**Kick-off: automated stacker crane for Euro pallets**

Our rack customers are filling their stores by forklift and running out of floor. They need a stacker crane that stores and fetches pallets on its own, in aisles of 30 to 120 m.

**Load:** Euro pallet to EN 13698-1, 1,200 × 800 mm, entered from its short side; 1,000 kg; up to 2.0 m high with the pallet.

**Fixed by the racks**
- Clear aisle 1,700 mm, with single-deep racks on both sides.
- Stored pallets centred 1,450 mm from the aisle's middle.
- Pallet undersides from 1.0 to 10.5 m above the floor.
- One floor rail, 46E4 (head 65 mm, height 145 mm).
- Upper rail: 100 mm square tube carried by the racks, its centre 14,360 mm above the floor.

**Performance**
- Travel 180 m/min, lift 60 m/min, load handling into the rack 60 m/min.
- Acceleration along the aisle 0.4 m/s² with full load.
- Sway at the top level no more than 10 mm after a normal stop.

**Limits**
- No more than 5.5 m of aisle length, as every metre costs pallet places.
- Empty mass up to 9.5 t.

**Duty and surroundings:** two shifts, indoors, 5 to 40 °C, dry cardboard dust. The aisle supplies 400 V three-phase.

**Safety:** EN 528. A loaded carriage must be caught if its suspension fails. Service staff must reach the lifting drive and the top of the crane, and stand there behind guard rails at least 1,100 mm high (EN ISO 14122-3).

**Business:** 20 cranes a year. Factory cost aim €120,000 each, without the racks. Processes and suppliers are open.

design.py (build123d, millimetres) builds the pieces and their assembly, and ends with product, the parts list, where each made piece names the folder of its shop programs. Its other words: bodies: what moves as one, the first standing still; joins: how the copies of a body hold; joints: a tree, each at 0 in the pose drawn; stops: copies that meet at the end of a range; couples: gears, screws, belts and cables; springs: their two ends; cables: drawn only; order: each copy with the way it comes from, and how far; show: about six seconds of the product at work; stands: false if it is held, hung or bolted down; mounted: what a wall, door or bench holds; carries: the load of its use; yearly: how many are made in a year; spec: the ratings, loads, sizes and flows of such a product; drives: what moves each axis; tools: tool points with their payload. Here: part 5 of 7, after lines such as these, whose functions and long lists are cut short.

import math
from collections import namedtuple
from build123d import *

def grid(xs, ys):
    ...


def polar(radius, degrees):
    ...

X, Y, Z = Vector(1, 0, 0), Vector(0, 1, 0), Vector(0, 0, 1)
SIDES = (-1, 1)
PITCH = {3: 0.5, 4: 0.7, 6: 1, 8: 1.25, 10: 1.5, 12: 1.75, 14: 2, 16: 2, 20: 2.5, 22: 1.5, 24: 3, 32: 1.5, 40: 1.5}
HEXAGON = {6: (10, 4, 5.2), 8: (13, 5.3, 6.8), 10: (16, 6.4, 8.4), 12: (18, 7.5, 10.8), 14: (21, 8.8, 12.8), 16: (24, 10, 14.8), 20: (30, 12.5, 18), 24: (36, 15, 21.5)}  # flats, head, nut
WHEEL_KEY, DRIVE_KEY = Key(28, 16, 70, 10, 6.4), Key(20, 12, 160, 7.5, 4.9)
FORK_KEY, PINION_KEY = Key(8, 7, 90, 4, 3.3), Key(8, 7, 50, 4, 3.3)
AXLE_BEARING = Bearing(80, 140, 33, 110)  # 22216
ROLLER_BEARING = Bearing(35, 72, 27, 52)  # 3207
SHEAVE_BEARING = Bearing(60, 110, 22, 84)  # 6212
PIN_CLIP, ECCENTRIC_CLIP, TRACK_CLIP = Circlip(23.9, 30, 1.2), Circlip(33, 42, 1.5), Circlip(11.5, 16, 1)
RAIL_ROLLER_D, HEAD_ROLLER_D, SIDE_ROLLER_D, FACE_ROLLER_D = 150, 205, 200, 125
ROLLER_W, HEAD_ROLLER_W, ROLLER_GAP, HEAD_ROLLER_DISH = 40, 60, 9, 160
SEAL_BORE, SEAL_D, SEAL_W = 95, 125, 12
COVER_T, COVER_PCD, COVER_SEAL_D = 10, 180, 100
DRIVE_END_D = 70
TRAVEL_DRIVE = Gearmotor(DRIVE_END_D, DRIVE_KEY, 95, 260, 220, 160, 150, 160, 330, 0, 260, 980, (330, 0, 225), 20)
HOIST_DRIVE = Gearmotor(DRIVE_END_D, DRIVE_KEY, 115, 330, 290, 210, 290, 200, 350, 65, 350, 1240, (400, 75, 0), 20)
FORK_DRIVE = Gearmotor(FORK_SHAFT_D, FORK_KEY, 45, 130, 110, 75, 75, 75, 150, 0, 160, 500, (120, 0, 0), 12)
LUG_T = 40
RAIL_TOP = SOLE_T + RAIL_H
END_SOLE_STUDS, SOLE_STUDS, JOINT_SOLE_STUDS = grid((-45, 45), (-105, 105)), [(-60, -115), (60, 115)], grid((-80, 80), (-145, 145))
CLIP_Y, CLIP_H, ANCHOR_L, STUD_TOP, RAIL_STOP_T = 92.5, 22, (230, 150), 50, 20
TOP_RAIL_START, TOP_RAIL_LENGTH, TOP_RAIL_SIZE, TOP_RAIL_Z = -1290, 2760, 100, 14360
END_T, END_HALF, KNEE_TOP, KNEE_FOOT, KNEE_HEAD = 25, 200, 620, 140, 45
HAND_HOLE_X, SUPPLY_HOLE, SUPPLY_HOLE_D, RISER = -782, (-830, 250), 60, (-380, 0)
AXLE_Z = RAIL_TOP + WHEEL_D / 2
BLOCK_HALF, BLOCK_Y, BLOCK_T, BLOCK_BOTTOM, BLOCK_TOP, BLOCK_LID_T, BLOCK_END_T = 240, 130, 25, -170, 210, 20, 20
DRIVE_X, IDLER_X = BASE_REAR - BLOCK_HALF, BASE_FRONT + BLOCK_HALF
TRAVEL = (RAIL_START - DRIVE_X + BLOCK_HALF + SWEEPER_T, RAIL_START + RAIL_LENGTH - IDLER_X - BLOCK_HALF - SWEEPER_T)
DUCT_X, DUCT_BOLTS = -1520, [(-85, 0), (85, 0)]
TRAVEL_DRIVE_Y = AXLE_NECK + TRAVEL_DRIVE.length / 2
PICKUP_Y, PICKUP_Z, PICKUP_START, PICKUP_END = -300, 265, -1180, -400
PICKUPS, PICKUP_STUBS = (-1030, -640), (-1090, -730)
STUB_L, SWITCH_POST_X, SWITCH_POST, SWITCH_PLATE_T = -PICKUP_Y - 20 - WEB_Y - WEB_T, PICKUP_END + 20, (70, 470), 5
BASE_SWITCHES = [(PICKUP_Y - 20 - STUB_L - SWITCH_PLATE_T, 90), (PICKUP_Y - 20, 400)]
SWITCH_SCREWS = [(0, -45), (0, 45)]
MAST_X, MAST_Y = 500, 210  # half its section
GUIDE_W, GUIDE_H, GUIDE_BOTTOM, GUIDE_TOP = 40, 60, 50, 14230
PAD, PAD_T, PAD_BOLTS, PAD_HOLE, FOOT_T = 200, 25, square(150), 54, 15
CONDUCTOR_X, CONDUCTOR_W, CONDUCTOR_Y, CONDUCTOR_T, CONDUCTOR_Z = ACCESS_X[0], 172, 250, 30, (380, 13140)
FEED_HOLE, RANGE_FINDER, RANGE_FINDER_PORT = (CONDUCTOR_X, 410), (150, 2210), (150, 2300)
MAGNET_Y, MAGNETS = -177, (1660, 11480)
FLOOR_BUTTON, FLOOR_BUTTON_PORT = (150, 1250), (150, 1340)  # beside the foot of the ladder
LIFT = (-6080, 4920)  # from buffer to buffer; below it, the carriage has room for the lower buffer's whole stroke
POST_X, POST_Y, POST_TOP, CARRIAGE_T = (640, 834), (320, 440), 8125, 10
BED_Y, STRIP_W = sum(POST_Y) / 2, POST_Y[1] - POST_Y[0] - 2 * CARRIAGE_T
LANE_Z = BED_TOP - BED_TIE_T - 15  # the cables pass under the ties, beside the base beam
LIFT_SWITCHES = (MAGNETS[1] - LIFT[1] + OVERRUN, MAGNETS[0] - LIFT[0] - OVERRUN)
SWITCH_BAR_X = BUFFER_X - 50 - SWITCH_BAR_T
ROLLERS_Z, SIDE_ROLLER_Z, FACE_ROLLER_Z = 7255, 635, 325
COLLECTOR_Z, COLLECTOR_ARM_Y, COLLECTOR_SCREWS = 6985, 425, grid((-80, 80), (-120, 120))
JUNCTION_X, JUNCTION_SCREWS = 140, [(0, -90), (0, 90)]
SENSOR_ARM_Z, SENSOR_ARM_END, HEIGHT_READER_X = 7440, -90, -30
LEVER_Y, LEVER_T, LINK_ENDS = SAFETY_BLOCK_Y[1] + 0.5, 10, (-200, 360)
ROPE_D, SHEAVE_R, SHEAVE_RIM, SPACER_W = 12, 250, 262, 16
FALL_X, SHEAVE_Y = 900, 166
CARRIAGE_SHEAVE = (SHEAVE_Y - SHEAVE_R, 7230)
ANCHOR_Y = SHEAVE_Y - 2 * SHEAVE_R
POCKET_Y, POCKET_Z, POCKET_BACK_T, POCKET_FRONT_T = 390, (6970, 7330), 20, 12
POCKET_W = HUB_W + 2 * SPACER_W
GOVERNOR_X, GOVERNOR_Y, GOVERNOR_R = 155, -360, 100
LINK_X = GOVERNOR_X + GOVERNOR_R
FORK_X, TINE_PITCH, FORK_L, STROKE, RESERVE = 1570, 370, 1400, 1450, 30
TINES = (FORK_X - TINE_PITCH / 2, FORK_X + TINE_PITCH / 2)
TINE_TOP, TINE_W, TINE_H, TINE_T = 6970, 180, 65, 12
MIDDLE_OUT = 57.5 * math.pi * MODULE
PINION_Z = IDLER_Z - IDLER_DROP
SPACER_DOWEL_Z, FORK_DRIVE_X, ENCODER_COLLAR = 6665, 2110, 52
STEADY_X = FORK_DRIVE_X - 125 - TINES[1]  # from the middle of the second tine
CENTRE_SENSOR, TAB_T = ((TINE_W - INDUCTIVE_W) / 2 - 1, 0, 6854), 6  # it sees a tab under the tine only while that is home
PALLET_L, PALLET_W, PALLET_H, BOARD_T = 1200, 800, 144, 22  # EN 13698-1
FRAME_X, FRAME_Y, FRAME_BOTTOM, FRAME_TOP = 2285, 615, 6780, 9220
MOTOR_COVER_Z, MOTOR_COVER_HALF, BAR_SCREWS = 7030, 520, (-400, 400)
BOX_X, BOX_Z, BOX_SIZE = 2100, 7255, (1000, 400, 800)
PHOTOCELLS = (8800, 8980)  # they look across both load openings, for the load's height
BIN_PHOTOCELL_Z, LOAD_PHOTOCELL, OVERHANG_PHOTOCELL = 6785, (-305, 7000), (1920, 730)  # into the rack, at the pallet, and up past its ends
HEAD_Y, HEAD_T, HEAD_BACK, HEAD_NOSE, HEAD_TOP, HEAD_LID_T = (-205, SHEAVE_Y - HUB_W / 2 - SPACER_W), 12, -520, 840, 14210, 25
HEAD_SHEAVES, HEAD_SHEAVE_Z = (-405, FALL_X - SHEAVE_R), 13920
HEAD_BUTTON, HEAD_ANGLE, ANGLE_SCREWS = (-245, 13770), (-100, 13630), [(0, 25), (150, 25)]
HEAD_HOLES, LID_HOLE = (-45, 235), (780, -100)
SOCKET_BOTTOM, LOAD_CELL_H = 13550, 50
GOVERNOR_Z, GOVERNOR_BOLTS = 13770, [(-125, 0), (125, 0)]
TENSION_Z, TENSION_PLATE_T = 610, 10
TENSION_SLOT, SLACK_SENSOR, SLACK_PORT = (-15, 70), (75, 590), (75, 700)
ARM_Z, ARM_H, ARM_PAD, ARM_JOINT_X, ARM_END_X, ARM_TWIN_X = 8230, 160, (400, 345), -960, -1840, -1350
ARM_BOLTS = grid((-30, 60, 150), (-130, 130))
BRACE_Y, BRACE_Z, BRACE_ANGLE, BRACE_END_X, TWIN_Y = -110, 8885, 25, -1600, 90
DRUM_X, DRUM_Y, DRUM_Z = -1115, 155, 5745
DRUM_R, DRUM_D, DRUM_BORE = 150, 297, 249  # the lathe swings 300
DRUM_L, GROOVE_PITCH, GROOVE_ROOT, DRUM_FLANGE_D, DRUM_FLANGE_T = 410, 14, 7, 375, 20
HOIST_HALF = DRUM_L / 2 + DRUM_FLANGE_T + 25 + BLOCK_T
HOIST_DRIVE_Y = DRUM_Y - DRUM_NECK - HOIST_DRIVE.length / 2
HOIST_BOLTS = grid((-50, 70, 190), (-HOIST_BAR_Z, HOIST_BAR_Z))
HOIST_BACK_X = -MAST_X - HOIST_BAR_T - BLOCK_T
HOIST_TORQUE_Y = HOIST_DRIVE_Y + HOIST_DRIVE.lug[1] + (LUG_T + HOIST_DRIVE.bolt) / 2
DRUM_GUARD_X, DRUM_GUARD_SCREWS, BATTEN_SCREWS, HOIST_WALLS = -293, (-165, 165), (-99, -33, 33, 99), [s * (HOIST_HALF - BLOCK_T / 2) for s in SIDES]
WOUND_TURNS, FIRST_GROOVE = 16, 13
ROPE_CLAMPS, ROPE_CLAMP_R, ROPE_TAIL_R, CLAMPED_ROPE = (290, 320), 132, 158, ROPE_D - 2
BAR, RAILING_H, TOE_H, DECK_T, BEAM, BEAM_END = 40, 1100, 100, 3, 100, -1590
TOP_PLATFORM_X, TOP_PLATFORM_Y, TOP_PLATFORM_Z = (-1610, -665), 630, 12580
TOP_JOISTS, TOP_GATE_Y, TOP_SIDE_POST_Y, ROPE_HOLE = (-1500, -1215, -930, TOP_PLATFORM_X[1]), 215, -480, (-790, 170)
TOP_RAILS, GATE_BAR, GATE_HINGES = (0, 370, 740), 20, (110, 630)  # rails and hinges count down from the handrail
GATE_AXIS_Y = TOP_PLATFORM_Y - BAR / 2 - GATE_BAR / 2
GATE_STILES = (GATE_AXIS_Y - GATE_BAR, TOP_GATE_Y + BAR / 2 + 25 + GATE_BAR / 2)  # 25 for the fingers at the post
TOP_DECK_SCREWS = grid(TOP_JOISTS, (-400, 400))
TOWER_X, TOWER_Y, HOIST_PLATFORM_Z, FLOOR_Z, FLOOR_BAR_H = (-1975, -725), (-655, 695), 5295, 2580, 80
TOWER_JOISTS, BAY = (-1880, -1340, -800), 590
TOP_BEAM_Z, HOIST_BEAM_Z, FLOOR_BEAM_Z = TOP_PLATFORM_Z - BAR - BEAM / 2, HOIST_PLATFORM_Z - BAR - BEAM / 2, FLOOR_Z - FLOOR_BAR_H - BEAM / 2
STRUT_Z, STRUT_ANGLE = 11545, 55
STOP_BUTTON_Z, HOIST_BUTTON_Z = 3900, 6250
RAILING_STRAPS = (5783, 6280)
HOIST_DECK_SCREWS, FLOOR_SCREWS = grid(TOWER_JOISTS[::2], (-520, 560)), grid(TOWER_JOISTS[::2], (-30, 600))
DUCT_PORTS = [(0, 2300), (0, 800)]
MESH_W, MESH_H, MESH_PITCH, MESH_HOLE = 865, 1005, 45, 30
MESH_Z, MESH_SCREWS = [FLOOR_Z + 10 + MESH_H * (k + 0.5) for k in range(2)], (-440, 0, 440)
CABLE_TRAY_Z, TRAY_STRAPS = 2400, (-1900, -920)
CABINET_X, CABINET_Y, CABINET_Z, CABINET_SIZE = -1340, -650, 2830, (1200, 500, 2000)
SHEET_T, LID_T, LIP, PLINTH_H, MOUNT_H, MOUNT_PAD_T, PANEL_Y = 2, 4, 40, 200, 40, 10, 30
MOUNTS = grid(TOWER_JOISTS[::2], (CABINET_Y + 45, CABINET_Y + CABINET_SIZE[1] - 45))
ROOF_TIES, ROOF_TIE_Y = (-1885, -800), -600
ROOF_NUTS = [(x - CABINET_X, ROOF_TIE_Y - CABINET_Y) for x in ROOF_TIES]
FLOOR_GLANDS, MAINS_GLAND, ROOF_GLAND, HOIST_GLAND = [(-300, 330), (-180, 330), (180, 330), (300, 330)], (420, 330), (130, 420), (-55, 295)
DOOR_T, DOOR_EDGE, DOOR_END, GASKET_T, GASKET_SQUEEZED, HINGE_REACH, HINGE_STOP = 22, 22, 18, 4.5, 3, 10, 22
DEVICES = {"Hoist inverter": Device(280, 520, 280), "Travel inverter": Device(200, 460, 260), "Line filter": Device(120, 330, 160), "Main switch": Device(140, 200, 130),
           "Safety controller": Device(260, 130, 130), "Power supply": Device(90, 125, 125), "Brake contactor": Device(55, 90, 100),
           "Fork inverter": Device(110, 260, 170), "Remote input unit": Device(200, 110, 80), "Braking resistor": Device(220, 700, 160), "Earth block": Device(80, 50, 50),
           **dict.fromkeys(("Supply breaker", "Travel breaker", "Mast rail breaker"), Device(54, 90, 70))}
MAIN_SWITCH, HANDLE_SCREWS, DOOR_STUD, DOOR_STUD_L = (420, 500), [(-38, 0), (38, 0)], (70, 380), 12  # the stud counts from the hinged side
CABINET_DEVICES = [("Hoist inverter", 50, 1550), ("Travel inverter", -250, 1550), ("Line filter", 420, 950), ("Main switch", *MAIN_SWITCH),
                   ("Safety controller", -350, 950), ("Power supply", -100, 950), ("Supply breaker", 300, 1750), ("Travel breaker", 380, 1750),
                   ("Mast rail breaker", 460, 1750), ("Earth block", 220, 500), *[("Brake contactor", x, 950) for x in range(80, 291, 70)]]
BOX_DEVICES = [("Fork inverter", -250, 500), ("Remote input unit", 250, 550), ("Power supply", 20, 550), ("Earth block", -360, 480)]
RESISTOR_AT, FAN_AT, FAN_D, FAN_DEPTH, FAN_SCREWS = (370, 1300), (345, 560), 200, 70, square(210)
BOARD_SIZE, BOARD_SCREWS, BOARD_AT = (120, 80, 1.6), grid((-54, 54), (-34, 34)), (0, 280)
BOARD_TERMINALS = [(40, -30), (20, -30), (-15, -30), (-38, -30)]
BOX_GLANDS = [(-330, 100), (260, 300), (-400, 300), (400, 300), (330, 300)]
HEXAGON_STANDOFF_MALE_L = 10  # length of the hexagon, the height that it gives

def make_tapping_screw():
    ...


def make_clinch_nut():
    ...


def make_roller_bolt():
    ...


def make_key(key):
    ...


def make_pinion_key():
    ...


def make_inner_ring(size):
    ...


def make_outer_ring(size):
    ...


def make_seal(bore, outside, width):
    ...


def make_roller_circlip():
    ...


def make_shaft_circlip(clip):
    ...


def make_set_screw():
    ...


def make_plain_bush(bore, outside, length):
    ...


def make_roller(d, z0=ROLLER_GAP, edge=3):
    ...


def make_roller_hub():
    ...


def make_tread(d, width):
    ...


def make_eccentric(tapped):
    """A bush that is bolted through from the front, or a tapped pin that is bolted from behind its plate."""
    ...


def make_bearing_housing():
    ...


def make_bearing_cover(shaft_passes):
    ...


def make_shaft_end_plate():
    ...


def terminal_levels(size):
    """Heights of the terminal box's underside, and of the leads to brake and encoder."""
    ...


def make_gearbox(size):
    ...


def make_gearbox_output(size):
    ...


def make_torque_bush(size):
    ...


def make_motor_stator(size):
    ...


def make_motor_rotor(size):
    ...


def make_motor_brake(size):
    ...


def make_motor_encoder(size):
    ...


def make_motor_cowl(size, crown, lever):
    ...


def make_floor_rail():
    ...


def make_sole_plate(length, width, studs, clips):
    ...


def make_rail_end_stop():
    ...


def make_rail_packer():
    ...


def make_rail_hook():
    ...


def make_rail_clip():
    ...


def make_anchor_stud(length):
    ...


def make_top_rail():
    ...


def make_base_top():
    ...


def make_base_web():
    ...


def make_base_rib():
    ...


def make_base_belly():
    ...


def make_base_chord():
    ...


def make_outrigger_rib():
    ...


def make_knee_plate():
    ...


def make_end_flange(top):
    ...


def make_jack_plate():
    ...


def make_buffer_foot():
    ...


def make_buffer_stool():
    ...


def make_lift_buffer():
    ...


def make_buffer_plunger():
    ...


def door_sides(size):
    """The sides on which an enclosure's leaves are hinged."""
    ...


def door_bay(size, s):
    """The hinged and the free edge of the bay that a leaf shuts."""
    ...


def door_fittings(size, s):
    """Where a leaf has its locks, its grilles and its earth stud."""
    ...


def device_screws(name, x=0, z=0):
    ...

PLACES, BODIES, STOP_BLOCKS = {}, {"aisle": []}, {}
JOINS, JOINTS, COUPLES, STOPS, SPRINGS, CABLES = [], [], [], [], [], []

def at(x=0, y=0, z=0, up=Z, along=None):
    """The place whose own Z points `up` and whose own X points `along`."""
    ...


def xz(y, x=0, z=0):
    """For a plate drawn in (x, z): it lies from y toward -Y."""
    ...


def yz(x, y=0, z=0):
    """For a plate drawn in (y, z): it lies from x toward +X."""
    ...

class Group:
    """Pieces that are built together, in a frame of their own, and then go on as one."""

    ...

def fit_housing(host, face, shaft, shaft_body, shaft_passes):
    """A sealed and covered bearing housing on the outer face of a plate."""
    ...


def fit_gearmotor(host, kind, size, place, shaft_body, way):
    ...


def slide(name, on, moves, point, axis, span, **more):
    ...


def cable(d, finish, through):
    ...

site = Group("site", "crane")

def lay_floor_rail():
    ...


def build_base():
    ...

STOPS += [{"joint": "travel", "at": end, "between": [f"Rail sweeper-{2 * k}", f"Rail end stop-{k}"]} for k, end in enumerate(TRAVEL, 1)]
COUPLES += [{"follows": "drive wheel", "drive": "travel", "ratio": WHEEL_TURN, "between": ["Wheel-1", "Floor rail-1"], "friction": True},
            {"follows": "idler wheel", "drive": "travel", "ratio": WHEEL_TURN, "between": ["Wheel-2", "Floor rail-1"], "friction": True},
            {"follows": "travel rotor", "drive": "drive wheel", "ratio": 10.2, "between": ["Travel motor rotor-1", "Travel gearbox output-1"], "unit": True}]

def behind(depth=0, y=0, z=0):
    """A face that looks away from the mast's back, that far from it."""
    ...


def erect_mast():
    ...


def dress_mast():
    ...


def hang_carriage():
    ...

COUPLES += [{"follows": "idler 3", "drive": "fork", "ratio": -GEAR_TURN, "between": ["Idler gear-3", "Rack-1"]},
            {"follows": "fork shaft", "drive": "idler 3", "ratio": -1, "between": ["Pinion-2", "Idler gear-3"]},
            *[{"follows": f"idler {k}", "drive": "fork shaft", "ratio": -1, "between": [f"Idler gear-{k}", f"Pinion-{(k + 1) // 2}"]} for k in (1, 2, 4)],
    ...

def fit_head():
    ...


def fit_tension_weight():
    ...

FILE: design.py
def fit_arm():
    arm = Group("braced arm", "crane")
    foot = arm.put("Arm foot", behind(PAD_T, z=ARM_Z))
    root = arm.put("Arm root", behind(2 * PAD_T, BRACE_Y + 20, ARM_Z), -X, weld=foot)
    arm.put("Arm gusset", way=-Y, weld=root)
    joint = arm.put("Arm joint plate", yz(ARM_JOINT_X, BRACE_Y + 10, ARM_Z), -X, weld=root)
    beam = arm.put("Arm beam", yz(ARM_END_X, BRACE_Y, ARM_Z), -X, weld=joint)
    tie = arm.put("Arm lug", yz(ARM_TWIN_X - 30, (BRACE_Y + TWIN_Y) / 2, ARM_Z), Y, weld=beam)
    twin = arm.put("Arm twin", yz(ARM_END_X, TWIN_Y, ARM_Z), Y, weld=tie)
    arm.put("Arm track", at(ARM_END_X, BRACE_Y, ARM_Z - ARM_H / 2 - FOOT_T), -Z, weld=beam)
    arm.put("Twin track", at(ARM_END_X, TWIN_Y, ARM_Z - ARM_H / 2 - FOOT_T), -Z, weld=twin)
    arm.put("Arm table", at(z=ARM_Z + ARM_H / 2), weld=beam + twin)
    lug = arm.put("Arm lug", yz(BRACE_END_X - FOOT_T, BRACE_Y, ARM_Z + ARM_H / 2 + 65), weld=beam)
    brace = arm.put("Arm brace", at(-MAST_X - PAD_T - FOOT_T, BRACE_Y, BRACE_Z, -X, Z) * Rot(0, -BRACE_ANGLE, 0), weld=lug)
    arm.put("Foot plate", behind(PAD_T, BRACE_Y, BRACE_Z), X, weld=brace)
    site.take(arm, -X)
    site.fasten("Bolt M16x45", behind(2 * PAD_T, z=ARM_Z), ARM_BOLTS)
    site.fasten("Bolt M16x35", behind(PAD_T + FOOT_T, BRACE_Y, BRACE_Z), PAD_BOLTS)


def fit_hoist():
    hoist = Group("hoist", "crane", at(DRUM_X, DRUM_Y, DRUM_Z))
    back = hoist.put("Hoist back", yz(HOIST_BACK_X - DRUM_X, -DRUM_Y))
    hoist.put("Hoist cheek", [xz(HOIST_HALF), xz(BLOCK_T - HOIST_HALF)], -X, weld=back)
    hoist.put("Hoist torque plate", xz(HOIST_TORQUE_Y + BLOCK_T - DRUM_Y), -X, weld=back)
    drum = Group("drum", "drum", hoist.frame * xz(0))
    shell = drum.put("Drum")
    flanges = [drum.put("Drum flange", at(z=s * DRUM_L / 2 - DRUM_FLANGE_T * (s < 0)), Z * s, weld=shell)[0] for s in SIDES]
    shaft = drum.put("Drum shaft", at(along=Y), travel=800, weld=flanges)
    clamps = [Rot(0, 0, a) * at(ROPE_CLAMP_R, 0, DRUM_L / 2 + DRUM_FLANGE_T) for a in ROPE_CLAMPS]
    drum.put("Rope clamp", clamps)
    drum.put("Bolt M12x25", [place * Pos(0, 0, 10) for place in clamps])
    drum.hinge("drum", "crane")
    hoist.take(drum, -X)
    for s in SIDES:
        fit_housing(hoist, at(y=s * HOIST_HALF, up=Y * s), shaft[0], "drum", s < 0)
    y = HOIST_DRIVE_Y - DRUM_Y
    hoist.put("Drive key", at(0, y, DRIVE_END_D / 2 - DRIVE_KEY.shaft, along=Y), body="drum")
    fit_gearmotor(hoist, "Hoist", HOIST_DRIVE, at(y=y), "drum", -Y)
    hoist.put("Shaft end plate", xz(y - HOIST_DRIVE.length / 2), -Y, body="drum")
    hoist.fasten("Bolt M20x50", xz(y - HOIST_DRIVE.length / 2 - 12), body="drum")
    hoist.fasten("Bolt M20x110", xz(HOIST_TORQUE_Y - LUG_T - HOIST_DRIVE.bolt - DRUM_Y, HOIST_DRIVE.lug[0]))
    site.take(hoist, -X)
    site.put("Bolt M20x50", [at(HOIST_BACK_X, y, DRUM_Z + z, -X) for y, z in HOIST_BOLTS], -X, 100)
    guard, face = Group("drum guard", "crane", hoist.frame), at(DRUM_GUARD_X - 2, up=-X)
    guard.put("Drum guard")
    guard.put("Guard batten", [at(DRUM_GUARD_X + 5, y) for y in HOIST_WALLS], X)
    guard.put("Drum apron", yz(DRUM_GUARD_X - 2), -X)
    guard.fasten("Bolt M8x16", face, grid(HOIST_WALLS, BATTEN_SCREWS))
    site.take(guard, -X)
    site.fasten("Bolt M8x16", hoist.frame * face, grid(HOIST_WALLS, DRUM_GUARD_SCREWS))


def fence(group, kind, posts, start, way, z, levels, toe=True):
    """Rails at those depths under the handrail's top, and a toe board, between two posts."""
    x, y, _ = Vector(start) + way * (BAR / 2)
    side = way.cross(Z)
    group.put(f"{kind} rail", [at(x, y, z + RAILING_H - BAR / 2 - level, way) for level in levels], side, 100, weld=posts)
    if toe:
        group.put(f"{kind} toe board", at(x, y, z + 15, side, way), side, 100, weld=posts)


def platform_beam(group, z, joists=()):
    beam = group.put("Platform beam", behind(PAD_T + FOOT_T, z=z), -Z, 200, weld=joists)
    group.put("Foot plate", behind(PAD_T, z=z), X, weld=beam)
    return beam


def hang_gate(platform, hinge_post, stop_post):
    """The gate from the ladder; it opens toward the platform."""
    x, z, h = TOP_PLATFORM_X[1], TOP_PLATFORM_Z + RAILING_H - BAR / 2, GATE_BAR / 2
    gate = Group("gate", "gate")
    stile = gate.put("Gate stile", at(x, GATE_STILES[0], z + h, -Z))
    bars = gate.put("Gate bar", [xz(GATE_STILES[0] - h, x, z - level) for level in TOP_RAILS], -Y, weld=stile)
    free_stile = gate.put("Gate stile", at(x, GATE_STILES[1], z + h, -Z), -Y, weld=bars)
    for place in (at(x, GATE_AXIS_Y, z - level) for level in GATE_HINGES):
        pin, sleeve = gate.copy("Gate hinge pin", place, platform.body), gate.copy("Gate hinge sleeve", place)
        gate.step([pin, sleeve], Y, 100)
        JOINS.extend([[pin, hinge_post[0], "weld"], [sleeve, stile[0], "weld"]])
    gate.hinge("gate", platform.body, at(x, GATE_AXIS_Y, z, -Z), range=[0, 90], holds_by="hand")  # the springs in its hinges hold it shut
    platform.take(gate, -X, 200)
    stops = platform.put("Gate stop", [at(x, 0, z - level) for level in GATE_HINGES], -X, 100, gate.body, weld=free_stile)
    STOPS.extend([{"joint": "gate", "at": 0, "between": [stops[0], stop_post[0]]}, {"joint": "gate", "at": 90, "between": [free_stile[0], "Top side rail-5"]}])


def fit_top_platform():
    top = Group("top platform", "crane")
    (x0, x1), y, z, h = TOP_PLATFORM_X, TOP_PLATFORM_Y, TOP_PLATFORM_Z, BAR / 2
    far = top.put("Top sill", yz(x0 - h, y, z - h))
    ends = top.put("Top end rail", xz(y - h, x0, z - h), -Y, weld=far)
    joists = top.put("Top joist", [xz(y - h, x, z - h) for x in TOP_JOISTS], -Y, weld=far)
    near = top.put("Top sill", yz(x0 - h, -y, z - h), -Y, weld=ends + joists)
    beam = platform_beam(top, TOP_BEAM_Z, joists)
    strut = top.put("Platform strut", at(-MAST_X - PAD_T - FOOT_T, 0, STRUT_Z, -X, Z) * Rot(0, STRUT_ANGLE, 0), -Z, weld=beam)
    top.put("Foot plate", behind(PAD_T, z=STRUT_Z), X, weld=strut)
    post = {spot: top.put("Railing post", at(*spot, z), weld=under) for spot, under in
            [((x0, -y), near), ((x1, -y), near), ((x0, y), far), ((x1, y), far), ((x1, TOP_SIDE_POST_Y), joists[-1:]), ((x1, TOP_GATE_Y), joists[-1:])]}
    for kind, a, b in [("Top side", (x0, -y), (x1, -y)), ("Top side", (x0, y), (x1, y)), ("Top end", (x0, -y), (x0, y)), ("Short", (x1, -y), (x1, TOP_SIDE_POST_Y))]:
        fence(top, kind, post[a] + post[b], a, (Vector(b) - Vector(a)).normalized(), z, TOP_RAILS, kind.startswith("Top"))
    hang_gate(top, post[x1, y], post[x1, TOP_GATE_Y])
    top.put("Top deck", at(z=z), -X, 1100)
    top.fasten("Tapping screw", at(z=z + 5), TOP_DECK_SCREWS)
    site.take(top, -X)
    for height in (TOP_BEAM_Z, STRUT_Z):
        site.put("Bolt M16x35", [behind(PAD_T + FOOT_T, dy, height + dz) for dy, dz in PAD_BOLTS], -X, 60)


def enclosure(name, body, frame, size, devices):
    unit, front = Group(name.lower(), body, frame), size[1] - DOOR_T
    panel = unit.put(f"{name} panel")
    unit.put("Clinch nut", [xz(PANEL_Y - 3, *spot) for device in devices for spot in device_screws(*device)], -Y, 50, press=panel)
    shell = unit.put(f"{name} shell", way=-Y, weld=panel)
    floor = unit.put(f"{name} floor", way=-Z, weld=shell)
    roof = unit.put(f"{name} roof", at(z=size[2] - LID_T), weld=shell)
    sills = [unit.put(f"{name} sill", xz(front, z=z), Y, weld=lid)[0] for z, lid in ((LID_T, floor), (size[2] - LIP, roof))]
    if size == CABINET_SIZE:
        unit.put("Mullion", at(0, front, LIP), Y, weld=sills)
    return unit, floor, shell


def on_panel(lift, x=0, z=0):
    return at(x, PANEL_Y + lift, z, Y, -X)


def equip(unit, devices):
    for name, x, z in devices:
        unit.put(name, on_panel(0, x, z), [Y * 135, X * (math.copysign(290, x) - x), Y * 600] if abs(x) < 200 and devices is CABINET_DEVICES else Y)
        unit.fasten("Screw M6x12", on_panel(3, x, z), device_screws(name))

def hang_doors(host, name, frame, size, shell):
    out, front = Plane(frame).y_dir, size[1] - DOOR_T
    for s in door_sides(size):
        (hinged, free), (locks, grilles, stud), piece = door_bay(size, s), door_fittings(size, s), "Switch door" if s > 0 else f"{name} door"
        host.put(f"{name} gasket", frame * at((hinged + free) / 2, front, size[2] / 2, Y), out, 100, glue=shell)
        door, outside = Group(piece.lower(), piece.lower(), host.frame * frame), lambda x, z: at(x, size[1], z, Y, X * -s)
        leaf = door.put(piece, xz(size[1]))
        door.put("Earth stud", xz(size[1], *stud), Y, 50, press=leaf)
        door.fasten("Nut M6", xz(size[1] - SHEET_T, *stud))
        door.put("Filter grille", [outside(*spot) for spot in grilles], Y, 50, snap=leaf)
        names = [f"{door.name} lock {k}" for k in range(1, len(locks) + 1)]
        for lock, place in zip(names, (outside(*spot) for spot in locks)):
            parts = [door.copy("Lock cam", place, lock), door.copy("Lock barrel", place)]
            door.step(parts, -Y, 50)
            door.fasten("Lock nut", place)
            door.hinge(lock, door.body, place, range=[0, 90], holds_by=parts)
            STOPS.extend({"joint": lock, "at": end, "between": parts} for end in (0, 90))
        axis = hinged - s * (DOOR_EDGE - HINGE_REACH), front + HINGE_REACH
        for place in (at(*axis, z, Z * s, X * s) for _, z in grilles):
            parts = [door.copy("Door hinge sleeve", place), door.copy("Door hinge pin", place, host.body)]
            door.step(parts, X * s, 50)
            JOINS.extend([part, other, "weld"] for part, other in zip(parts, leaf + shell))
        door.hinge(door.name, host.body, at(*place.position, Z * -s), range=[0, 90], holds_by="hand", after=dict.fromkeys(names, 90))
        STOPS.extend({"joint": door.name, "at": end, "between": parts} for end in (0, 90))
        host.take(door, [Plane(frame).x_dir * s * 16, out * 100])


def fit_carriage_box(frame):
    place = at(BOX_X - FRAME_X, 0, BOX_Z, along=-Y)
    box, _, shell = enclosure("Box", "carriage", frame.frame * place, BOX_SIZE, BOX_DEVICES)
    equip(box, BOX_DEVICES)
    box.fasten("Board standoff", on_panel(0, *BOARD_AT), BOARD_SCREWS)
    box.put("Relay board", on_panel(HEXAGON_STANDOFF_MALE_L, *BOARD_AT), Y)
    box.fasten("Screw M3x6", on_panel(HEXAGON_STANDOFF_MALE_L + BOARD_SIZE[2], *BOARD_AT), BOARD_SCREWS)
    frame.take(box, X)
    for z, way in ((BOX_Z + LID_T, Z), (BOX_Z + BOX_SIZE[2] - LID_T, -Z)):
        frame.fasten("Screw M8x35", at(z=z, up=way), [(0, y) for y in BAR_SCREWS])
    frame.put("Cable gland", [place * at(x, y, 0, -Z) for x, y in BOX_GLANDS], -Z, 100)
    hang_doors(frame, "Box", place, BOX_SIZE, shell)


def cabinet():
    unit, floor, shell = enclosure("Cabinet", "crane", at(CABINET_X, CABINET_Y, CABINET_Z), CABINET_SIZE, CABINET_DEVICES)
    sides = unit.put("Plinth side", [at(), at(y=CABINET_SIZE[1], along=-X)], -Z, weld=floor)
    for s in SIDES:
        unit.put("Plinth end", yz(s * (CABINET_SIZE[0] / 2 - 2) - 2), X * s, weld=sides)
    unit.put("Cable gland", [at(x, y, 0, -Z) for x, y in FLOOR_GLANDS], -Z)
    unit.put("Cable gland", at(*ROOF_GLAND, CABINET_SIZE[2]))
    for face in (at(*MAINS_GLAND, 0, -Z), at(*HOIST_GLAND, CABINET_SIZE[2])):
        unit.fasten("Power gland", face)
        unit.put("Gland nut", face * at(z=-LID_T, up=-Z), [Plane(face).z_dir * -60, X * -150, Y * 400])
    unit.put("Cabinet mount", [at(x, y, CABINET_SIZE[2]) for x, y in ROOF_NUTS])
    unit.put("Nut M10", [at(x, y, CABINET_SIZE[2] - LID_T, -Z) for x, y in ROOF_NUTS], [Z * -50, Y * 600])
    equip(unit, CABINET_DEVICES)
    side = yz(CABINET_SIZE[0] / 2, *RESISTOR_AT)
    unit.put("Braking resistor", side, X)
    unit.fasten("Tapping screw", side * Pos(0, 0, 3), device_screws("Braking resistor"))
    unit.put("Cabinet fan", yz(CABINET_SIZE[0] / 2, *FAN_AT), X)
    unit.fasten("Tapping screw", yz(CABINET_SIZE[0] / 2 + 3, *FAN_AT), FAN_SCREWS)
    hang_doors(unit, "Cabinet", at(), CABINET_SIZE, shell)
    handle = at(MAIN_SWITCH[0], CABINET_SIZE[1], MAIN_SWITCH[1], Y)
    unit.put("Main switch handle", handle, Y, body="switch door")
    unit.fasten("Tapping screw", handle * Pos(0, 0, 3), HANDLE_SCREWS, "switch door")
    return unit


def tower_frame(tower, kind, z, height, posts):
    """Two sills and their joists, on a beam that reaches the mast."""
    (x0, x1), (y0, y1), h = TOWER_X, TOWER_Y, BAR / 2
    far = tower.put(f"{kind} sill", yz(x0 - h, y1, z - height / 2), weld=posts[1:])
    joists = tower.put(f"{kind} joist", [xz(y1 - h, x, z - height / 2) for x in (x0, *TOWER_JOISTS)], weld=far)
    near = tower.put(f"{kind} sill", yz(x0 - h, y0, z - height / 2), -Y, weld=joists)
    JOINS.extend([post, joists[0], "weld"] for post in posts[:1])
    return near, far, joists, platform_beam(tower, z - height - BEAM / 2, joists[2:])


def fit_tower():
    tower = Group("cabinet tower", "crane")
    (x0, x1), (y0, y1), z, h = TOWER_X, TOWER_Y, HOIST_PLATFORM_Z, BAR / 2
    block_top = AXLE_Z + BLOCK_TOP + BLOCK_LID_T
    near, far, joists, beam = tower_frame(tower, "Floor", FLOOR_Z, FLOOR_BAR_H, [])
    duct = tower.put("Duct", at(DUCT_X, 0, block_top + FOOT_T), -Z, weld=beam)
    tower.put("Duct foot", at(DUCT_X, 0, block_top), -Z, weld=duct)
    for k, joist in enumerate(joists[1::2]):
        tower.put("Mount pad", [at(x, y, FLOOR_Z) for x, y in MOUNTS[2 * k:2 * k + 2]], weld=[joist])
    straps = tower.put("Tray strap", [xz(y0 - h, x) for x in TRAY_STRAPS], -Y, weld=near)
    tower.put("Cable tray", at(0, y0 - h, CABLE_TRAY_Z), -Z, weld=straps)
    posts = tower.put("Cage post", at(x0, y1 - MESH_W, FLOOR_Z), weld=joists[:1]) + tower.put("Cage post", [at(x, y1, FLOOR_Z) for x in (x0, x0 + MESH_W)], weld=far)
    near, far, joists, _ = tower_frame(tower, "Platform", z, BAR, posts)
    for x, joist in zip(ROOF_TIES, joists[1::2]):
        tower.put("Roof tie", at(x), -Z, weld=[joist])
    split, left, entry = y1 - BAY - 1.5 * BAR, joists[:1], x0 + 2 * BAY + 60
    post = {spot: tower.put("Button post" if spot[0] == entry else "Railing post", at(*spot, z), weld=under) for spot, under in
            [((x0, y0), near), ((x0 + BAY, y0), near), ((x0, split), left), ((x0, y1 - BAY), left), *[((x0 + k * BAY + 60 * (k > 1), y1), far) for k in range(3)], ((x0 + BAY + 60, y1), far)]}
    for kind, a, b, levels in [("Bay", (x0, y0), (x0 + BAY, y0), (0, 500)), ("Wide bay", (x0, y0), (x0, split), (0, 500)), ("Bay", (x0, y1 - BAY), (x0, y1), (0, 215, 500, 785)),
                               ("Bay", (x0, y1), (x0 + BAY, y1), (0, 500)), ("Bay", (x0 + BAY + 60, y1), (x0 + 2 * BAY + 60, y1), (0, 500))]:
        fence(tower, kind, post[a] + post[b], a, (Vector(b) - Vector(a)).normalized(), z, levels)
    tower.put("Duct grommet", [at(DUCT_X - BEAM / 2, *port, -X) for port in DUCT_PORTS], -X, 50, snap=duct)
    deck = tower.put("Hoist deck", at(z=z), travel=1300)
    tower.put("Deck grommet", at(CABINET_X, CABINET_Y, z + 5) * Pos(*HOIST_GLAND), Z, 50, snap=deck)
    tower.fasten("Tapping screw", at(z=z + 5), HOIST_DECK_SCREWS)
    tower.put("Railing strap", [xz(y1 - h, x0 + BAY + 30, level) for level in RAILING_STRAPS], -Y, 100, weld=post[x0 + BAY, y1] + post[x0 + BAY + 60, y1])
    tower.put("Cage floor", at(z=FLOOR_Z))
    tower.fasten("Screw M4x10", at(z=FLOOR_Z + 5), FLOOR_SCREWS)
    tower.put("Cabinet mount", [at(x, y, FLOOR_Z + MOUNT_PAD_T) for x, y in MOUNTS])
    tower.take(cabinet(), -Y, 800)
    for x, y in MOUNTS:
        tower.put("Bolt M10x16", at(x, y, CABINET_Z - PLINTH_H + 4), [Z * 40, Vector((CABINET_X - x) / 4, -300 - y, 0), Z * -2300])
    tower.fasten("Bolt M10x16", at(z=CABINET_Z + CABINET_SIZE[2] + MOUNT_H + 5), grid(ROOF_TIES, [ROOF_TIE_Y]))
    for face in (at(x0 - h, y1 - MESH_W / 2, 0, -X, -Y), at(x0 + MESH_W / 2, y1 + h, 0, Y, -X)):
        tower.put("Mesh panel", [face * Pos(0, height, 0) for height in MESH_Z], Plane(face).z_dir)
        tower.fasten("Tapping screw", face * Pos(0, 0, SHEET_T), [(s * MESH_W / 2, height + dz) for s in SIDES for height in MESH_Z for dz in MESH_SCREWS])
    for button in (yz(x0 + MESH_W + h, y1, STOP_BUTTON_Z), yz(entry + h, y1, HOIST_BUTTON_Z)):
        tower.put("Stop button", button, X)
        tower.fasten("Tapping screw", button * Pos(0, 0, 4), SWITCH_SCREWS)
    site.take(tower, -X, 1500)
    for height in (FLOOR_BEAM_Z, HOIST_BEAM_Z):
        site.fasten("Bolt M16x35", behind(PAD_T + FOOT_T, z=height), PAD_BOLTS)
    site.fasten("Bolt M16x35", at(DUCT_X, 0, block_top + FOOT_T), DUCT_BOLTS)


# ---- Ropes and cables

EARTH = "green plastic"


def round_wheel(body, frame, radius, angles):
    """A rope's way over a wheel that turns about the frame's Z."""
    wheel, turn = Group("", body, frame), math.copysign(90, angles[-1] - angles[0])
    return [[body, wheel.point(*polar(radius, a)), wheel.way(Vector(polar(1, a + turn)))] for a in angles]


def reeve_ropes():
    span = Vector(HEAD_SHEAVES[0] - DRUM_X, 0, HEAD_SHEAVE_Z - DRUM_Z)
    leave = 180 - math.degrees(math.atan2(span.X, span.Z) - math.asin((SHEAVE_R - DRUM_R) / span.length))
    drum, tail = Group("", "drum", xz(DRUM_Y, DRUM_X, DRUM_Z)), DRUM_L / 2 + DRUM_FLANGE_T + CLAMPED_ROPE / 2
    wound = [(ROPE_TAIL_R, a, tail) for a in (335, 305, 275)] + [(ROPE_TAIL_R, 235, DRUM_L / 2 + 10), (ROPE_TAIL_R, 195, DRUM_L / 2 - 9)]
    wound += [(DRUM_R, a, GROOVE_PITCH * (FIRST_GROOVE + a / 360)) for a in (leave - 60 * k for k in range(1, 6 * WOUND_TURNS + 1))]
    way = [["drum", drum.point(*polar(r, a), z), drum.way(Vector(polar(1, a - 90)))] for r, a, z in wound]
    way += [["crane", way[-1][1] + way[-1][2] * 500, way[-1][2]]]
    way += round_wheel("crane", xz(SHEAVE_Y, HEAD_SHEAVES[0], HEAD_SHEAVE_Z), SHEAVE_R, (leave, 135, 90))
    way += round_wheel("crane", xz(SHEAVE_Y, HEAD_SHEAVES[1], HEAD_SHEAVE_Z), SHEAVE_R, (90, 45, 0))
    way += round_wheel("carriage", yz(FALL_X, *CARRIAGE_SHEAVE), SHEAVE_R, range(0, -181, -45))
    cable(ROPE_D, "blackened steel", way + [["crane", (FALL_X, ANCHOR_Y, SOCKET_BOTTOM), Z]])
    link = [["rope link", (LINK_X, GOVERNOR_Y, ROLLERS_Z + end), Z] for end in LINK_ENDS]
    over = round_wheel("crane", xz(GOVERNOR_Y, GOVERNOR_X, GOVERNOR_Z), GOVERNOR_R, range(0, 181, 45))
    under = round_wheel("tension weight", xz(GOVERNOR_Y, GOVERNOR_X, TENSION_Z), GOVERNOR_R, range(180, 361, 45))
    cable(6, "zinc steel", [link[1], *over, *under, link[0]])  # the governor's loop


class Lead:
    """A cable with all its cores, laid from corner to corner and tied to the steelwork."""

    def __init__(self, d, start, body="crane", finish="black rubber"):
        self.d, self.body, self.finish, self.corners = d, body, finish, [Vector(start)]

    def to(self, x=None, y=None, z=None):
        self.corners.append(Vector(*[old if new is None else new for old, new in zip(self.corners[-1], (x, y, z))]))
        return self

    def lay(self, frame=Location(), end_on=None):
        corners = [(frame * Pos(corner)).position for corner in self.corners]
        ways = [(b - a).normalized() for a, b in zip(corners, corners[1:])]
        through = [(corners[0], ways[0])]
        for corner, before, after in zip(corners[1:], ways, ways[1:]):
            back = 3.5 * self.d * math.tan(math.radians(before.get_angle(after)) / 2)
            through += [(corner - before * back, before), (corner + after * back, after)]
        cable(self.d, self.finish, [[self.body, point, way] for point, way in through] + [[end_on or self.body, corners[-1], ways[-1]]])


def terminals(frame, devices):
    """Gives the point on a side of the k-th device, that far along the side and out from the panel."""
    def terminal(k, side, along=0, out=60):
        name, x, z = devices[k]
        spot = (x + side.X * DEVICES[name].width / 2 + abs(side.Z) * along, PANEL_Y + out, z + side.Z * DEVICES[name].height / 2 + abs(side.X) * along)
        return (frame * Pos(spot)).position
    return terminal


def bridge(d, start, z, end, body="crane"):
    """A lead between two terminals that look up or down; it crosses at that height."""
    Lead(d, start, body).to(z=z).to(end.X, end.Y).to(*end).lay()


def enter(lead, gland, z, end):
    """Takes a lead up or down through a gland, across at that height, and on to its terminal."""
    lead.to(gland.X, gland.Y).to(z=z).to(end.X, end.Y).to(*end).lay()


def wire_board(frame, body, ends):
    """The relay board's supply, which is a fail-safe output, its inputs and its two outputs."""
    for k, ((x, z), end) in enumerate(zip(BOARD_TERMINALS, ends)):
        start = frame * Pos(BOARD_AT[0] - x, PANEL_Y + HEXAGON_STANDOFF_MALE_L + BOARD_SIZE[2], BOARD_AT[1] + z)
        Lead(5, start.position, body).to(*(start * Pos(0, 25, 0)).position).to(z=end.Z - 25 - 12 * k).to(end.X, end.Y).to(*end).lay()


def earth_door(frame, body, size, s, door, start):
    x, z = door_fittings(size, s)[2]
    stud = frame * Pos(x, size[1] - DOOR_STUD_L, z)
    Lead(5, start, body, EARTH).to(z=stud.position.Z).to(*(stud * Pos(0, -250, 0)).position).to(*stud.position).lay(end_on=door)


def wire_motor(size, frame, body="crane"):
    """Lays the leads of brake and encoder, and gives the point where the motor's cable enters."""
    d, motor, (box, brake, encoder) = size.motor, frame * Pos(size.offset, 0, 0), terminal_levels(size)
    Lead(6, (-0.66 * d, 0, box + d / 2), body).to(z=brake).to(-0.375 * d).lay(motor)
    Lead(6, (-0.76 * d, 0, box + d / 2), body).to(z=encoder).to(-0.175 * d).lay(motor)
    return (motor * Pos(-0.7 * d, 0, box)).position


def wire_crane():
    frame = at(CABINET_X, CABINET_Y, CABINET_Z)
    terminal = terminals(frame, CABINET_DEVICES)
    hoist, travel, line_filter, switch, controller, supply, supply_breaker, travel_breaker, rail_breaker, earth, *contactors = range(len(CABINET_DEVICES))
    *floor, mains_gland, roof, hoist_gland = [(frame * Pos(x, y, 0)).position for x, y in (*FLOOR_GLANDS, MAINS_GLAND, ROOF_GLAND, HOIST_GLAND)]
    inputs = iter([terminal(controller, -Z, along, out) for out in (90, 40) for along in range(-105, 106, 35)])

    def through_beam(lead, z, lane, gland):
        """From inside the mast, through the floor beam and along the cable tray."""
        return lead.to(z=FLOOR_BEAM_Z + z).to(BEAM_END - 90 - 25 * lane).to(y=-445 - 25 * lane).to(gland.X)

    collectors = [Vector(x, PICKUP_Y - 45, PICKUP_Z + 100) for x in PICKUPS]
    bridge(30, collectors[0], 480, collectors[1] - X * 15)
    mains = Lead(30, collectors[1] + X * 15).to(z=530).to(SUPPLY_HOLE[0], -264).to(z=SUPPLY_HOLE[1]).to(y=7).to(RISER[0])
    enter(through_beam(mains, -8, 5, mains_gland), mains_gland, CABINET_Z + 230, terminal(switch, -Z))
    feed = Lead(14, (FEED_HOLE[0], -CONDUCTOR_Y, FEED_HOLE[1])).to(y=-16)
    enter(through_beam(feed, -6, 0, floor[3]), floor[3], CABINET_Z + 1240, terminal(rail_breaker, -Z, 0, 45))
    low, high = (Vector(SWITCH_POST_X - 22, y - 25, z) for y, z in BASE_SWITCHES)
    Lead(6, low).to(low.X - 30).to(y=high.Y).to(z=high.Z - 15).to(high.X).lay()
    signals = [Lead(6, high + Z * 15).to(high.X - 60).to(z=SUPPLY_HOLE[1] - 19).to(y=-295).to(SUPPLY_HOLE[0]).to(y=-15).to(RISER[0] + 30),
               Lead(6, (HEAD_BUTTON[0], HEAD_Y[0] - 30, HEAD_BUTTON[1] + 34)).to(z=HEAD_SHEAVE_Z).to(HEAD_HOLES[0] - 15).to(y=-5),
               Lead(6, (GOVERNOR_X - 50, HEAD_Y[0] - 50, HEAD_SHEAVE_Z - 10)).to(HEAD_HOLES[0] + 15).to(y=5),
               Lead(6, (FALL_X - 33, ANCHOR_Y, HEAD_TOP + 55)).to(LID_HOLE[0]).to(y=LID_HOLE[1]).to(z=HEAD_SHEAVE_Z + 150).to(600, -40).to(300).to(100, 15)]
    for k, lead in enumerate(signals):
        gland = floor[2] + Vector(polar(5, 90 * k + 20))
        enter(through_beam(lead, 13, 1 + k, gland), gland, CABINET_Z + 640 + 12 * k, next(inputs))
    signals = [(Lead(6, (-MAST_X - 35, RANGE_FINDER[0], RANGE_FINDER[1] + 36)).to(z=RANGE_FINDER_PORT[1]).to(-200).to(y=-14), 5),
               (Lead(6, (SLACK_SENSOR[0], -MAST_Y - 30, SLACK_SENSOR[1] + 36)).to(z=SLACK_PORT[1]).to(y=-6), 20),
               (Lead(6, (FLOOR_BUTTON[0], MAST_Y + 30, FLOOR_BUTTON[1] + 34)).to(z=FLOOR_BUTTON_PORT[1]).to(y=6), 20)]
    for k, (lead, z) in enumerate(signals):
        gland = floor[1] + Vector(polar(5, 120 * k))
        enter(through_beam(lead, z, 6 + k, gland), gland, CABINET_Z + 700 + 12 * k, next(inputs))
    for k, (x, z) in enumerate([(TOWER_X[0] + MESH_W + 50, STOP_BUTTON_Z + 34), (TOWER_X[1] + 45, HOIST_BUTTON_Z - 34)]):
        enter(Lead(6, (x, TOWER_Y[1], z)).to(z=HOIST_BEAM_Z - 60), roof + Vector(polar(6, 150 - 90 * k)), CABINET_Z + 750 + 12 * k, next(inputs))

    (y, top), (_, bottom) = DUCT_PORTS
    lead = Lead(18, wire_motor(TRAVEL_DRIVE, at(DRIVE_X, TRAVEL_DRIVE_Y, AXLE_Z))).to(z=bottom).to(y=y).to(DUCT_X + 30).to(z=top).to(floor[0].X)
    enter(lead, floor[0], CABINET_Z + 1200, terminal(travel, -Z, -50, 150))
    lead = Lead(28, wire_motor(HOIST_DRIVE, at(DRUM_X, HOIST_DRIVE_Y, DRUM_Z))).to(z=DRUM_Z + 450).to(hoist_gland.X, z=DRUM_Z + 200)
    lead.to(z=terminal(hoist, Z).Z).lay()

    Lead(30, terminal(switch, Z)).to(*terminal(line_filter, -Z)).lay()
    bridge(20, terminal(line_filter, Z, 20, 90), CABINET_Z + 1200, terminal(hoist, -Z, 100, 90))
    Lead(16, terminal(line_filter, Z, -40, 45)).to(*terminal(travel_breaker, -Z, 0, 45)).lay()
    for side, breaker in ((-X, supply_breaker), (X, rail_breaker)):
        Lead(12, terminal(travel_breaker, side, -25, 45)).to(*terminal(breaker, -side, -25, 45)).lay()
    bridge(16, terminal(travel_breaker, Z, 0, 45), CABINET_Z + 1900, terminal(travel, Z, 0, 45))
    Lead(16, terminal(hoist, -X)).to(*terminal(travel, X)).lay()  # their common DC link
    Lead(10, terminal(switch, -X, 0, 30), finish=EARTH).to(*terminal(earth, X, 0, 30)).lay()
    tie_bolt = (frame * Pos(*ROOF_NUTS[1], CABINET_SIZE[2] + MOUNT_H + 5 + HEXAGON[10][1])).position
    enter(Lead(8, terminal(earth, Z, 35, 10), finish=EARTH).to(z=CABINET_Z + 1940), roof - Y * 5, tie_bolt.Z + 60, tie_bolt)
    for s, door in zip(SIDES, ("cabinet door", "switch door")):
        earth_door(frame, "crane", CABINET_SIZE, s, door, terminal(earth, -Z, 25 * s, 30))
    resistor = (frame * Pos(CABINET_SIZE[0] / 2, *RESISTOR_AT)).position
    Lead(12, terminal(hoist, X, -100, 200)).to(resistor.X - 150).to(y=resistor.Y, z=resistor.Z).to(*resistor).lay()
    bridge(8, terminal(supply_breaker, -Z, 0, 25), CABINET_Z + 1160, terminal(supply, Z, 0, 25))
    Lead(6, terminal(supply, -X)).to(*terminal(controller, X)).lay()
    fan = (frame * Pos(CABINET_SIZE[0] / 2, *FAN_AT)).position
    Lead(5, terminal(supply, -Z, 30, 110)).to(z=fan.Z).to(y=fan.Y + 25).to(fan.X).lay()
    for inverter, pair, along in ((travel, contactors[:2], 50), (hoist, contactors[2:], -80)):
        Lead(8, terminal(pair[0], X)).to(*terminal(pair[1], -X)).lay()
        for k, contactor in enumerate(pair):
            bridge(8, terminal(contactor, Z), CABINET_Z + 1080 + 30 * k, terminal(inverter, -Z, along + 30 * k))
    for k, contactor in enumerate(contactors):
        bridge(5, terminal(contactor, -Z), CABINET_Z + 840 - 12 * k, next(inputs))  # coil and mirror contact
    for k, inverter in enumerate((hoist, travel)):
        bridge(8, terminal(controller, Z, -40 * k, 110), CABINET_Z + 1140 + 30 * k, terminal(inverter, -Z, 0, 110))  # safe torque off and field bus


def wire_carriage():
    frame = at(BOX_X, 0, BOX_Z, along=-Y)
    terminal = terminals(frame, BOX_DEVICES)
    inverter, remote, supply, earth = range(len(BOX_DEVICES))
    motor, power, far_gland, *near_glands = [(frame * Pos(x, y, 0)).position for x, y in BOX_GLANDS]
    inputs = iter([terminal(remote, -Z, along, out) for out in (60, 25) for along in range(88, -89, -22)])
    junction = Vector(CONDUCTOR_X + JUNCTION_X, -COLLECTOR_ARM_Y - 50, COLLECTOR_Z)
    bridge(14, Vector(CONDUCTOR_X + 50, 15 - COLLECTOR_ARM_Y, COLLECTOR_Z + 90), COLLECTOR_Z + 205, junction + Z * 79, "carriage")
    lead = Lead(14, junction + (24, 0, 55), "carriage").to(560).to(y=power.Y).to(670).to(z=LANE_Z)
    enter(lead, power, BOX_Z + 70, terminal(inverter, -Z, 0, 140))
    lead = Lead(10, wire_motor(FORK_DRIVE, at(FORK_DRIVE_X, 0, PINION_Z, Y, -Z), "carriage"), "carriage").to(y=200).to(z=MOTOR_COVER_Z - 60)
    enter(lead, motor, BOX_Z + 200, terminal(inverter, -Z, 0, 80))

    sensor, lanes, riser = lambda *start: Lead(5, start, "carriage"), iter(range(-312, -269, 6)), POST_X[1] - 12
    bin_lead = lambda s, y: sensor(FORK_X + 15, s * (BED_Y - 18), BIN_PHOTOCELL_Z).to(FORK_X + 80).to(y=y)
    overhang_lead = lambda s: sensor(OVERHANG_PHOTOCELL[0] + 15, s * OVERHANG_PHOTOCELL[1], FRAME_BOTTOM + 15).to(power.X)
    height_leads = lambda s: [sensor(FRAME_X - 37, s * (FRAME_Y + 15), z).to(y=s * (FRAME_Y + 45)).to(FRAME_X + 34 + 6 * k).to(z=BOX_Z - 90 - 15 * k) for k, z in enumerate(PHOTOCELLS)]
    under_bed = lambda lead: lead.to(z=LANE_Z).to(FRAME_X - 150)
    near = [bin_lead(-1, next(lanes)), sensor(FALL_X + POCKET_W / 2 + 26, next(lanes), LOAD_PHOTOCELL[1] - 15).to(z=POCKET_Z[0] - 30).to(riser)]
    near += [sensor(x + CENTRE_SENSOR[0], -36, CENTRE_SENSOR[2] + 15).to(y=next(lanes)).to(x + 45) for x in TINES]
    near += [sensor(x + 36, 20 - POST_Y[1], SENSOR_ARM_Z + dz).to(570).to(y=next(lanes)).to(riser) for x, dz in ((HEIGHT_READER_X, 24), (LINK_X, 9))]
    lower, upper = (sensor(SWITCH_BAR_X - 15, MAGNET_Y - 15, z) for z in LIFT_SWITCHES)
    near += [upper.to(y=MAGNET_Y - 50).to(z=SENSOR_ARM_Z + 38).to(y=next(lanes)).to(riser), lower.to(y=next(lanes))]
    near = [*map(under_bed, near), sensor(TINES[1] + STEADY_X - 25, -38, PINION_Z).to(y=power.Y).to(FRAME_X - 150), overhang_lead(-1), *height_leads(-1)]
    far = [under_bed(bin_lead(1, POST_Y[0] - 8)), overhang_lead(1), *height_leads(1)]
    for k, lead in enumerate(near + far):
        enter(lead, (*near_glands, far_gland)[k // 6] + Vector(polar(6, 60 * k)), BOX_Z + 100 + 8 * k, next(inputs))
    Lead(8, terminal(inverter, X, 50), "carriage").to(*terminal(supply, -X)).lay()
    Lead(6, terminal(supply, X), "carriage").to(*terminal(remote, -X)).lay()
    bridge(8, terminal(remote, Z), BOX_Z + 680, terminal(inverter, Z), "carriage")  # safe torque off and field bus
    Lead(5, terminal(inverter, -X, -20, 30), "carriage", EARTH).to(*terminal(earth, X, 0, 30)).lay()
    earth_door(frame, "carriage", BOX_SIZE, -1, "box door", terminal(earth, -Z, 0, 30))
    wire_board(frame, "carriage", [*inputs, terminal(inverter, -Z, 35, 30), terminal(inverter, -Z, -35, 30)])


slide("travel", "aisle", "crane", (0, 0, RAIL_TOP), X, TRAVEL)
slide("lift", "crane", "carriage", (MAST_X - GUIDE_W / 2, 0, ROLLERS_Z), Z, LIFT)
MOUNTED = lay_floor_rail()
build_base()
erect_mast()
dress_mast()
hang_carriage()
fit_head()
fit_tension_weight()
fit_hoist()
fit_tower()
fit_arm()
fit_top_platform()
reeve_ropes()
wire_crane()
wire_carriage()
MOUNTED += site.put("Top rail", yz(TOP_RAIL_START, z=TOP_RAIL_Z), body="aisle")  # the racks carry it
PALLET_Y = -2 * MIDDLE_OUT - (FORK_L - PALLET_L) / 2
site.put("Pallet", at(FORK_X, PALLET_Y, TINE_TOP + 2 * BOARD_T - PALLET_H), body="pallet")
slide("pallet", "tine 1", "pallet", (FORK_X, PALLET_Y, TINE_TOP), Z, (0, 200), loose=True)

COUPLES += [{"follows": "drum", "drive": "lift", "ratio": 2 * math.degrees(1 / DRUM_R), "cable": True},
            {"follows": "hoist rotor", "drive": "drum", "ratio": 11.4, "between": ["Hoist motor rotor-1", "Hoist gearbox output-1"], "unit": True}]


# ---- Materials, finishes and bought units

S235, S355, C45, ALLOY, DC01, GALVANISED, PA6 = "mild steel S235", "structural steel S355", "steel C45", "alloy steel 42CrMo4", "steel DC01", "galvanised steel DX51D", "PA6"
RED, DARK, GREY, LIGHT, BEIGE, MOTOR_GREY = "#d5280f paint", "#454640 paint", "#5f615e paint", "#c2c4c0 paint", "#bdb6a0 paint", "#3f464b paint"
ZINC, BRIGHT, BLACK, ALU, IVORY, RUBBER = "zinc steel", "bright steel", "blackened steel", "aluminium", "#f0e9cf plastic", "black rubber"
TRAVEL_UNIT = "helical-bevel gearbox 10.2:1 with brake motor 400 V 15 kW 1460 rpm and encoder, hollow shaft 70, rubber-bushed torque lug"
HOIST_UNIT = "helical-bevel gearbox 11.4:1 with brake motor 400 V 30 kW 1470 rpm and encoder, hollow shaft 70, rubber-bushed torque lug"
FORK_UNIT = "helical-bevel gearbox 24:1 with slip clutch, brake motor 400 V 1.5 kW 1430 rpm and encoder, hollow shaft 30, rubber-bushed torque lug"
LADDER = "fixed aluminium ladder EN ISO 14122-4, 47 rungs, with fall-arrest rail and rest steps"
CONDUCTOR = "conductor rail, 7 poles, 400 V 60 A, 12.8 m, with hangers and end boxes"
EXTRUDED, WEAR = "aluminium 6063-T6", "wear steel 450 HB"
GOVERNOR = "overspeed governor, sheave 200, trips at 1.25 m/s, with safety switch 24 V"
TENSION_PULLEY = "governor tension pulley 200 with ball bearings and axle"
LIFT_BUFFER = "self-compensating hydraulic buffer, body 64, stroke 100, 5 kJ a stroke, with square flange and return spring"
SAFETY_GEAR = "type-tested progressive safety gear EN 81-50 for a 40 mm rail, toothed eccentric 58 HRC and disc-sprung shoe, 18 kN of braking, to 1.5 m/s"
ROPE_LINK = "governor rope link with swivel pin and two wedge sockets for 6 mm rope"
FORK_BEARING = "self-aligning flanged bearing unit UCFL206, bore 30"
SHAFT_ENCODER = "absolute multi-turn encoder, hollow shaft 30, 24 V, SSI"
DOOR_HINGE = "weld-on hinge 16 x 110 with a stop at 90 degrees"
DOOR_LOCK = "quarter-turn cabinet lock M22, square 8, with O-ring brake and 40 mm cam"
DEVICE = "dark grey plastic"
GATE_HINGE = "self-closing weld-on spring hinge 16 x 110"


def made(folder, material, finish, **more):
    return {"folder": folder, "material": material, "finish": finish, **more}


def bought(name, material, finish, grams, **more):
    return {"bought": name, "material": material, "finish": finish, "grams": grams, **more}


def thread(d, start, end, male=False):
    return {"male": male, "d": d, "pitch": PITCH[d], "from": start, "to": end}


def copies(name, piece):
    return [place * piece for place in PLACES[name]]


if __name__ == "__main__":
    assembly = Compound(children=[
        *copies("Tapping screw", make_tapping_screw()),  # Tapping screw
        *copies("Clinch nut", make_clinch_nut()),  # Clinch nut
        *copies("Set screw", make_set_screw()),  # Set screw
        *copies("Roller bolt", make_roller_bolt()),  # Roller bolt
        *copies("Wheel key", make_key(WHEEL_KEY)),  # Wheel key
        *copies("Drive key", make_key(DRIVE_KEY)),  # Drive key
        *copies("Fork key", make_key(FORK_KEY)),  # Fork key
        *copies("Pinion key", make_pinion_key()),  # Pinion key
        *copies("Axle bearing inner ring", make_inner_ring(AXLE_BEARING)),  # Axle bearing inner ring
        *copies("Roller bearing inner ring", make_inner_ring(ROLLER_BEARING)),  # Roller bearing inner ring
        *copies("Sheave bearing inner ring", make_inner_ring(SHEAVE_BEARING)),  # Sheave bearing inner ring
        *copies("Axle bearing outer ring", make_outer_ring(AXLE_BEARING)),  # Axle bearing outer ring

        *copies("Roller bearing outer ring", make_outer_ring(ROLLER_BEARING)),  # Roller bearing outer ring
        *copies("Sheave bearing outer ring", make_outer_ring(SHEAVE_BEARING)),  # Sheave bearing outer ring
        *copies("Axle seal", make_seal(SEAL_BORE, SEAL_D, SEAL_W)),  # Axle seal
        *copies("Cover seal", make_seal(AXLE_BEARING.bore, COVER_SEAL_D, COVER_T)),  # Cover seal
        *copies("Roller circlip", make_roller_circlip()),  # Roller circlip
        *copies("Pin circlip", make_shaft_circlip(PIN_CLIP)),  # Pin circlip
        *copies("Track circlip", make_shaft_circlip(TRACK_CLIP)),  # Track circlip
        *copies("Eccentric circlip", make_shaft_circlip(ECCENTRIC_CLIP)),  # Eccentric circlip
        *copies("Plain bush", make_plain_bush(25, 28, 20)),  # Plain bush
        *copies("Pulley bush", make_plain_bush(10.04, 12, 8)),  # Pulley bush
        *copies("Rail roller", make_tread(RAIL_ROLLER_D, ROLLER_W)),  # Rail roller
        *copies("Head roller", make_tread(HEAD_ROLLER_D, HEAD_ROLLER_W)),  # Head roller
        *copies("Roller hub", make_roller_hub()),  # Roller hub
        *copies("Side roller", make_roller(SIDE_ROLLER_D)),  # Side roller
        *copies("Face roller", make_roller(FACE_ROLLER_D)),  # Face roller
        *copies("Eccentric bush", make_eccentric(False)),  # Eccentric bush
        *copies("Eccentric pin", make_eccentric(True)),  # Eccentric pin
        *copies("Bearing housing", make_bearing_housing()),  # Bearing housing
        *copies("Bearing cover", make_bearing_cover(False)),  # Bearing cover
        *copies("Open bearing cover", make_bearing_cover(True)),  # Open bearing cover
        *copies("Shaft end plate", make_shaft_end_plate()),  # Shaft end plate
        *copies("Travel gearbox", make_gearbox(TRAVEL_DRIVE)),  # Travel gearbox
        *copies("Hoist gearbox", make_gearbox(HOIST_DRIVE)),  # Hoist gearbox
        *copies("Fork gearbox", make_gearbox(FORK_DRIVE)),  # Fork gearbox
        *copies("Travel gearbox output", make_gearbox_output(TRAVEL_DRIVE)),  # Travel gearbox output
        *copies("Hoist gearbox output", make_gearbox_output(HOIST_DRIVE)),  # Hoist gearbox output
        *copies("Fork gearbox output", make_gearbox_output(FORK_DRIVE)),  # Fork gearbox output
        *copies("Travel torque bush", make_torque_bush(TRAVEL_DRIVE)),  # Travel torque bush
        *copies("Hoist torque bush", make_torque_bush(HOIST_DRIVE)),  # Hoist torque bush
        *copies("Fork torque bush", make_torque_bush(FORK_DRIVE)),  # Fork torque bush
        *copies("Travel motor stator", make_motor_stator(TRAVEL_DRIVE)),  # Travel motor stator
        *copies("Hoist motor stator", make_motor_stator(HOIST_DRIVE)),  # Hoist motor stator
        *copies("Fork motor stator", make_motor_stator(FORK_DRIVE)),  # Fork motor stator
        *copies("Travel motor rotor", make_motor_rotor(TRAVEL_DRIVE)),  # Travel motor rotor
        *copies("Hoist motor rotor", make_motor_rotor(HOIST_DRIVE)),  # Hoist motor rotor
        *copies("Fork motor rotor", make_motor_rotor(FORK_DRIVE)),  # Fork motor rotor
        *copies("Travel motor brake", make_motor_brake(TRAVEL_DRIVE)),  # Travel motor brake
        *copies("Hoist motor brake", make_motor_brake(HOIST_DRIVE)),  # Hoist motor brake
        *copies("Fork motor brake", make_motor_brake(FORK_DRIVE)),  # Fork motor brake
        *copies("Travel motor encoder", make_motor_encoder(TRAVEL_DRIVE)),  # Travel motor encoder
        *copies("Hoist motor encoder", make_motor_encoder(HOIST_DRIVE)),  # Hoist motor encoder
        *copies("Fork motor encoder", make_motor_encoder(FORK_DRIVE)),  # Fork motor encoder
        *copies("Travel motor cowl", make_motor_cowl(TRAVEL_DRIVE, 0.8, 0)),  # Travel motor cowl
        *copies("Hoist motor cowl", make_motor_cowl(HOIST_DRIVE, 0.15, 230)),  # Hoist motor cowl
        *copies("Fork motor cowl", make_motor_cowl(FORK_DRIVE, 0.8, 0)),  # Fork motor cowl
        *copies("Floor rail", make_floor_rail()),  # Floor rail
        *copies("End sole plate", make_sole_plate(160, 280, END_SOLE_STUDS, False)),  # End sole plate
        *copies("Sole plate", make_sole_plate(200, 300, SOLE_STUDS, True)),  # Sole plate
        *copies("Joint sole plate", make_sole_plate(250, 360, JOINT_SOLE_STUDS, True)),  # Joint sole plate
        *copies("Rail end stop", make_rail_end_stop()),  # Rail end stop
        *copies("Rail packer", make_rail_packer()),  # Rail packer
        *copies("Rail hook", make_rail_hook()),  # Rail hook
        *copies("Rail clip", make_rail_clip()),  # Rail clip
        *copies("Long anchor stud", make_anchor_stud(ANCHOR_L[0])),  # Long anchor stud
        *copies("Anchor stud", make_anchor_stud(ANCHOR_L[1])),  # Anchor stud
        *copies("Top rail", make_top_rail()),  # Top rail
        *copies("Base top", make_base_top()),  # Base top
        *copies("Base web", make_base_web()),  # Base web
        *copies("Base rib", make_base_rib()),  # Base rib
        *copies("Base belly", make_base_belly()),  # Base belly
        *copies("Base chord", make_base_chord()),  # Base chord
        *copies("Outrigger rib", make_outrigger_rib()),  # Outrigger rib
        *copies("Knee plate", make_knee_plate()),  # Knee plate
        *copies("Base end flange", make_end_flange(KNEE_TOP)),  # Base end flange
        *copies("Block flange", make_end_flange(AXLE_Z + BLOCK_TOP + BLOCK_LID_T)),  # Block flange
        *copies("Jack plate", make_jack_plate()),  # Jack plate
        *copies("Buffer foot", make_buffer_foot()),  # Buffer foot
        *copies("Buffer stool", make_buffer_stool()),  # Buffer stool
        *copies("Lift buffer", make_lift_buffer()),  # Lift buffer
        *copies("Lift buffer plunger", make_buffer_plunger()),  # Lift buffer plunger
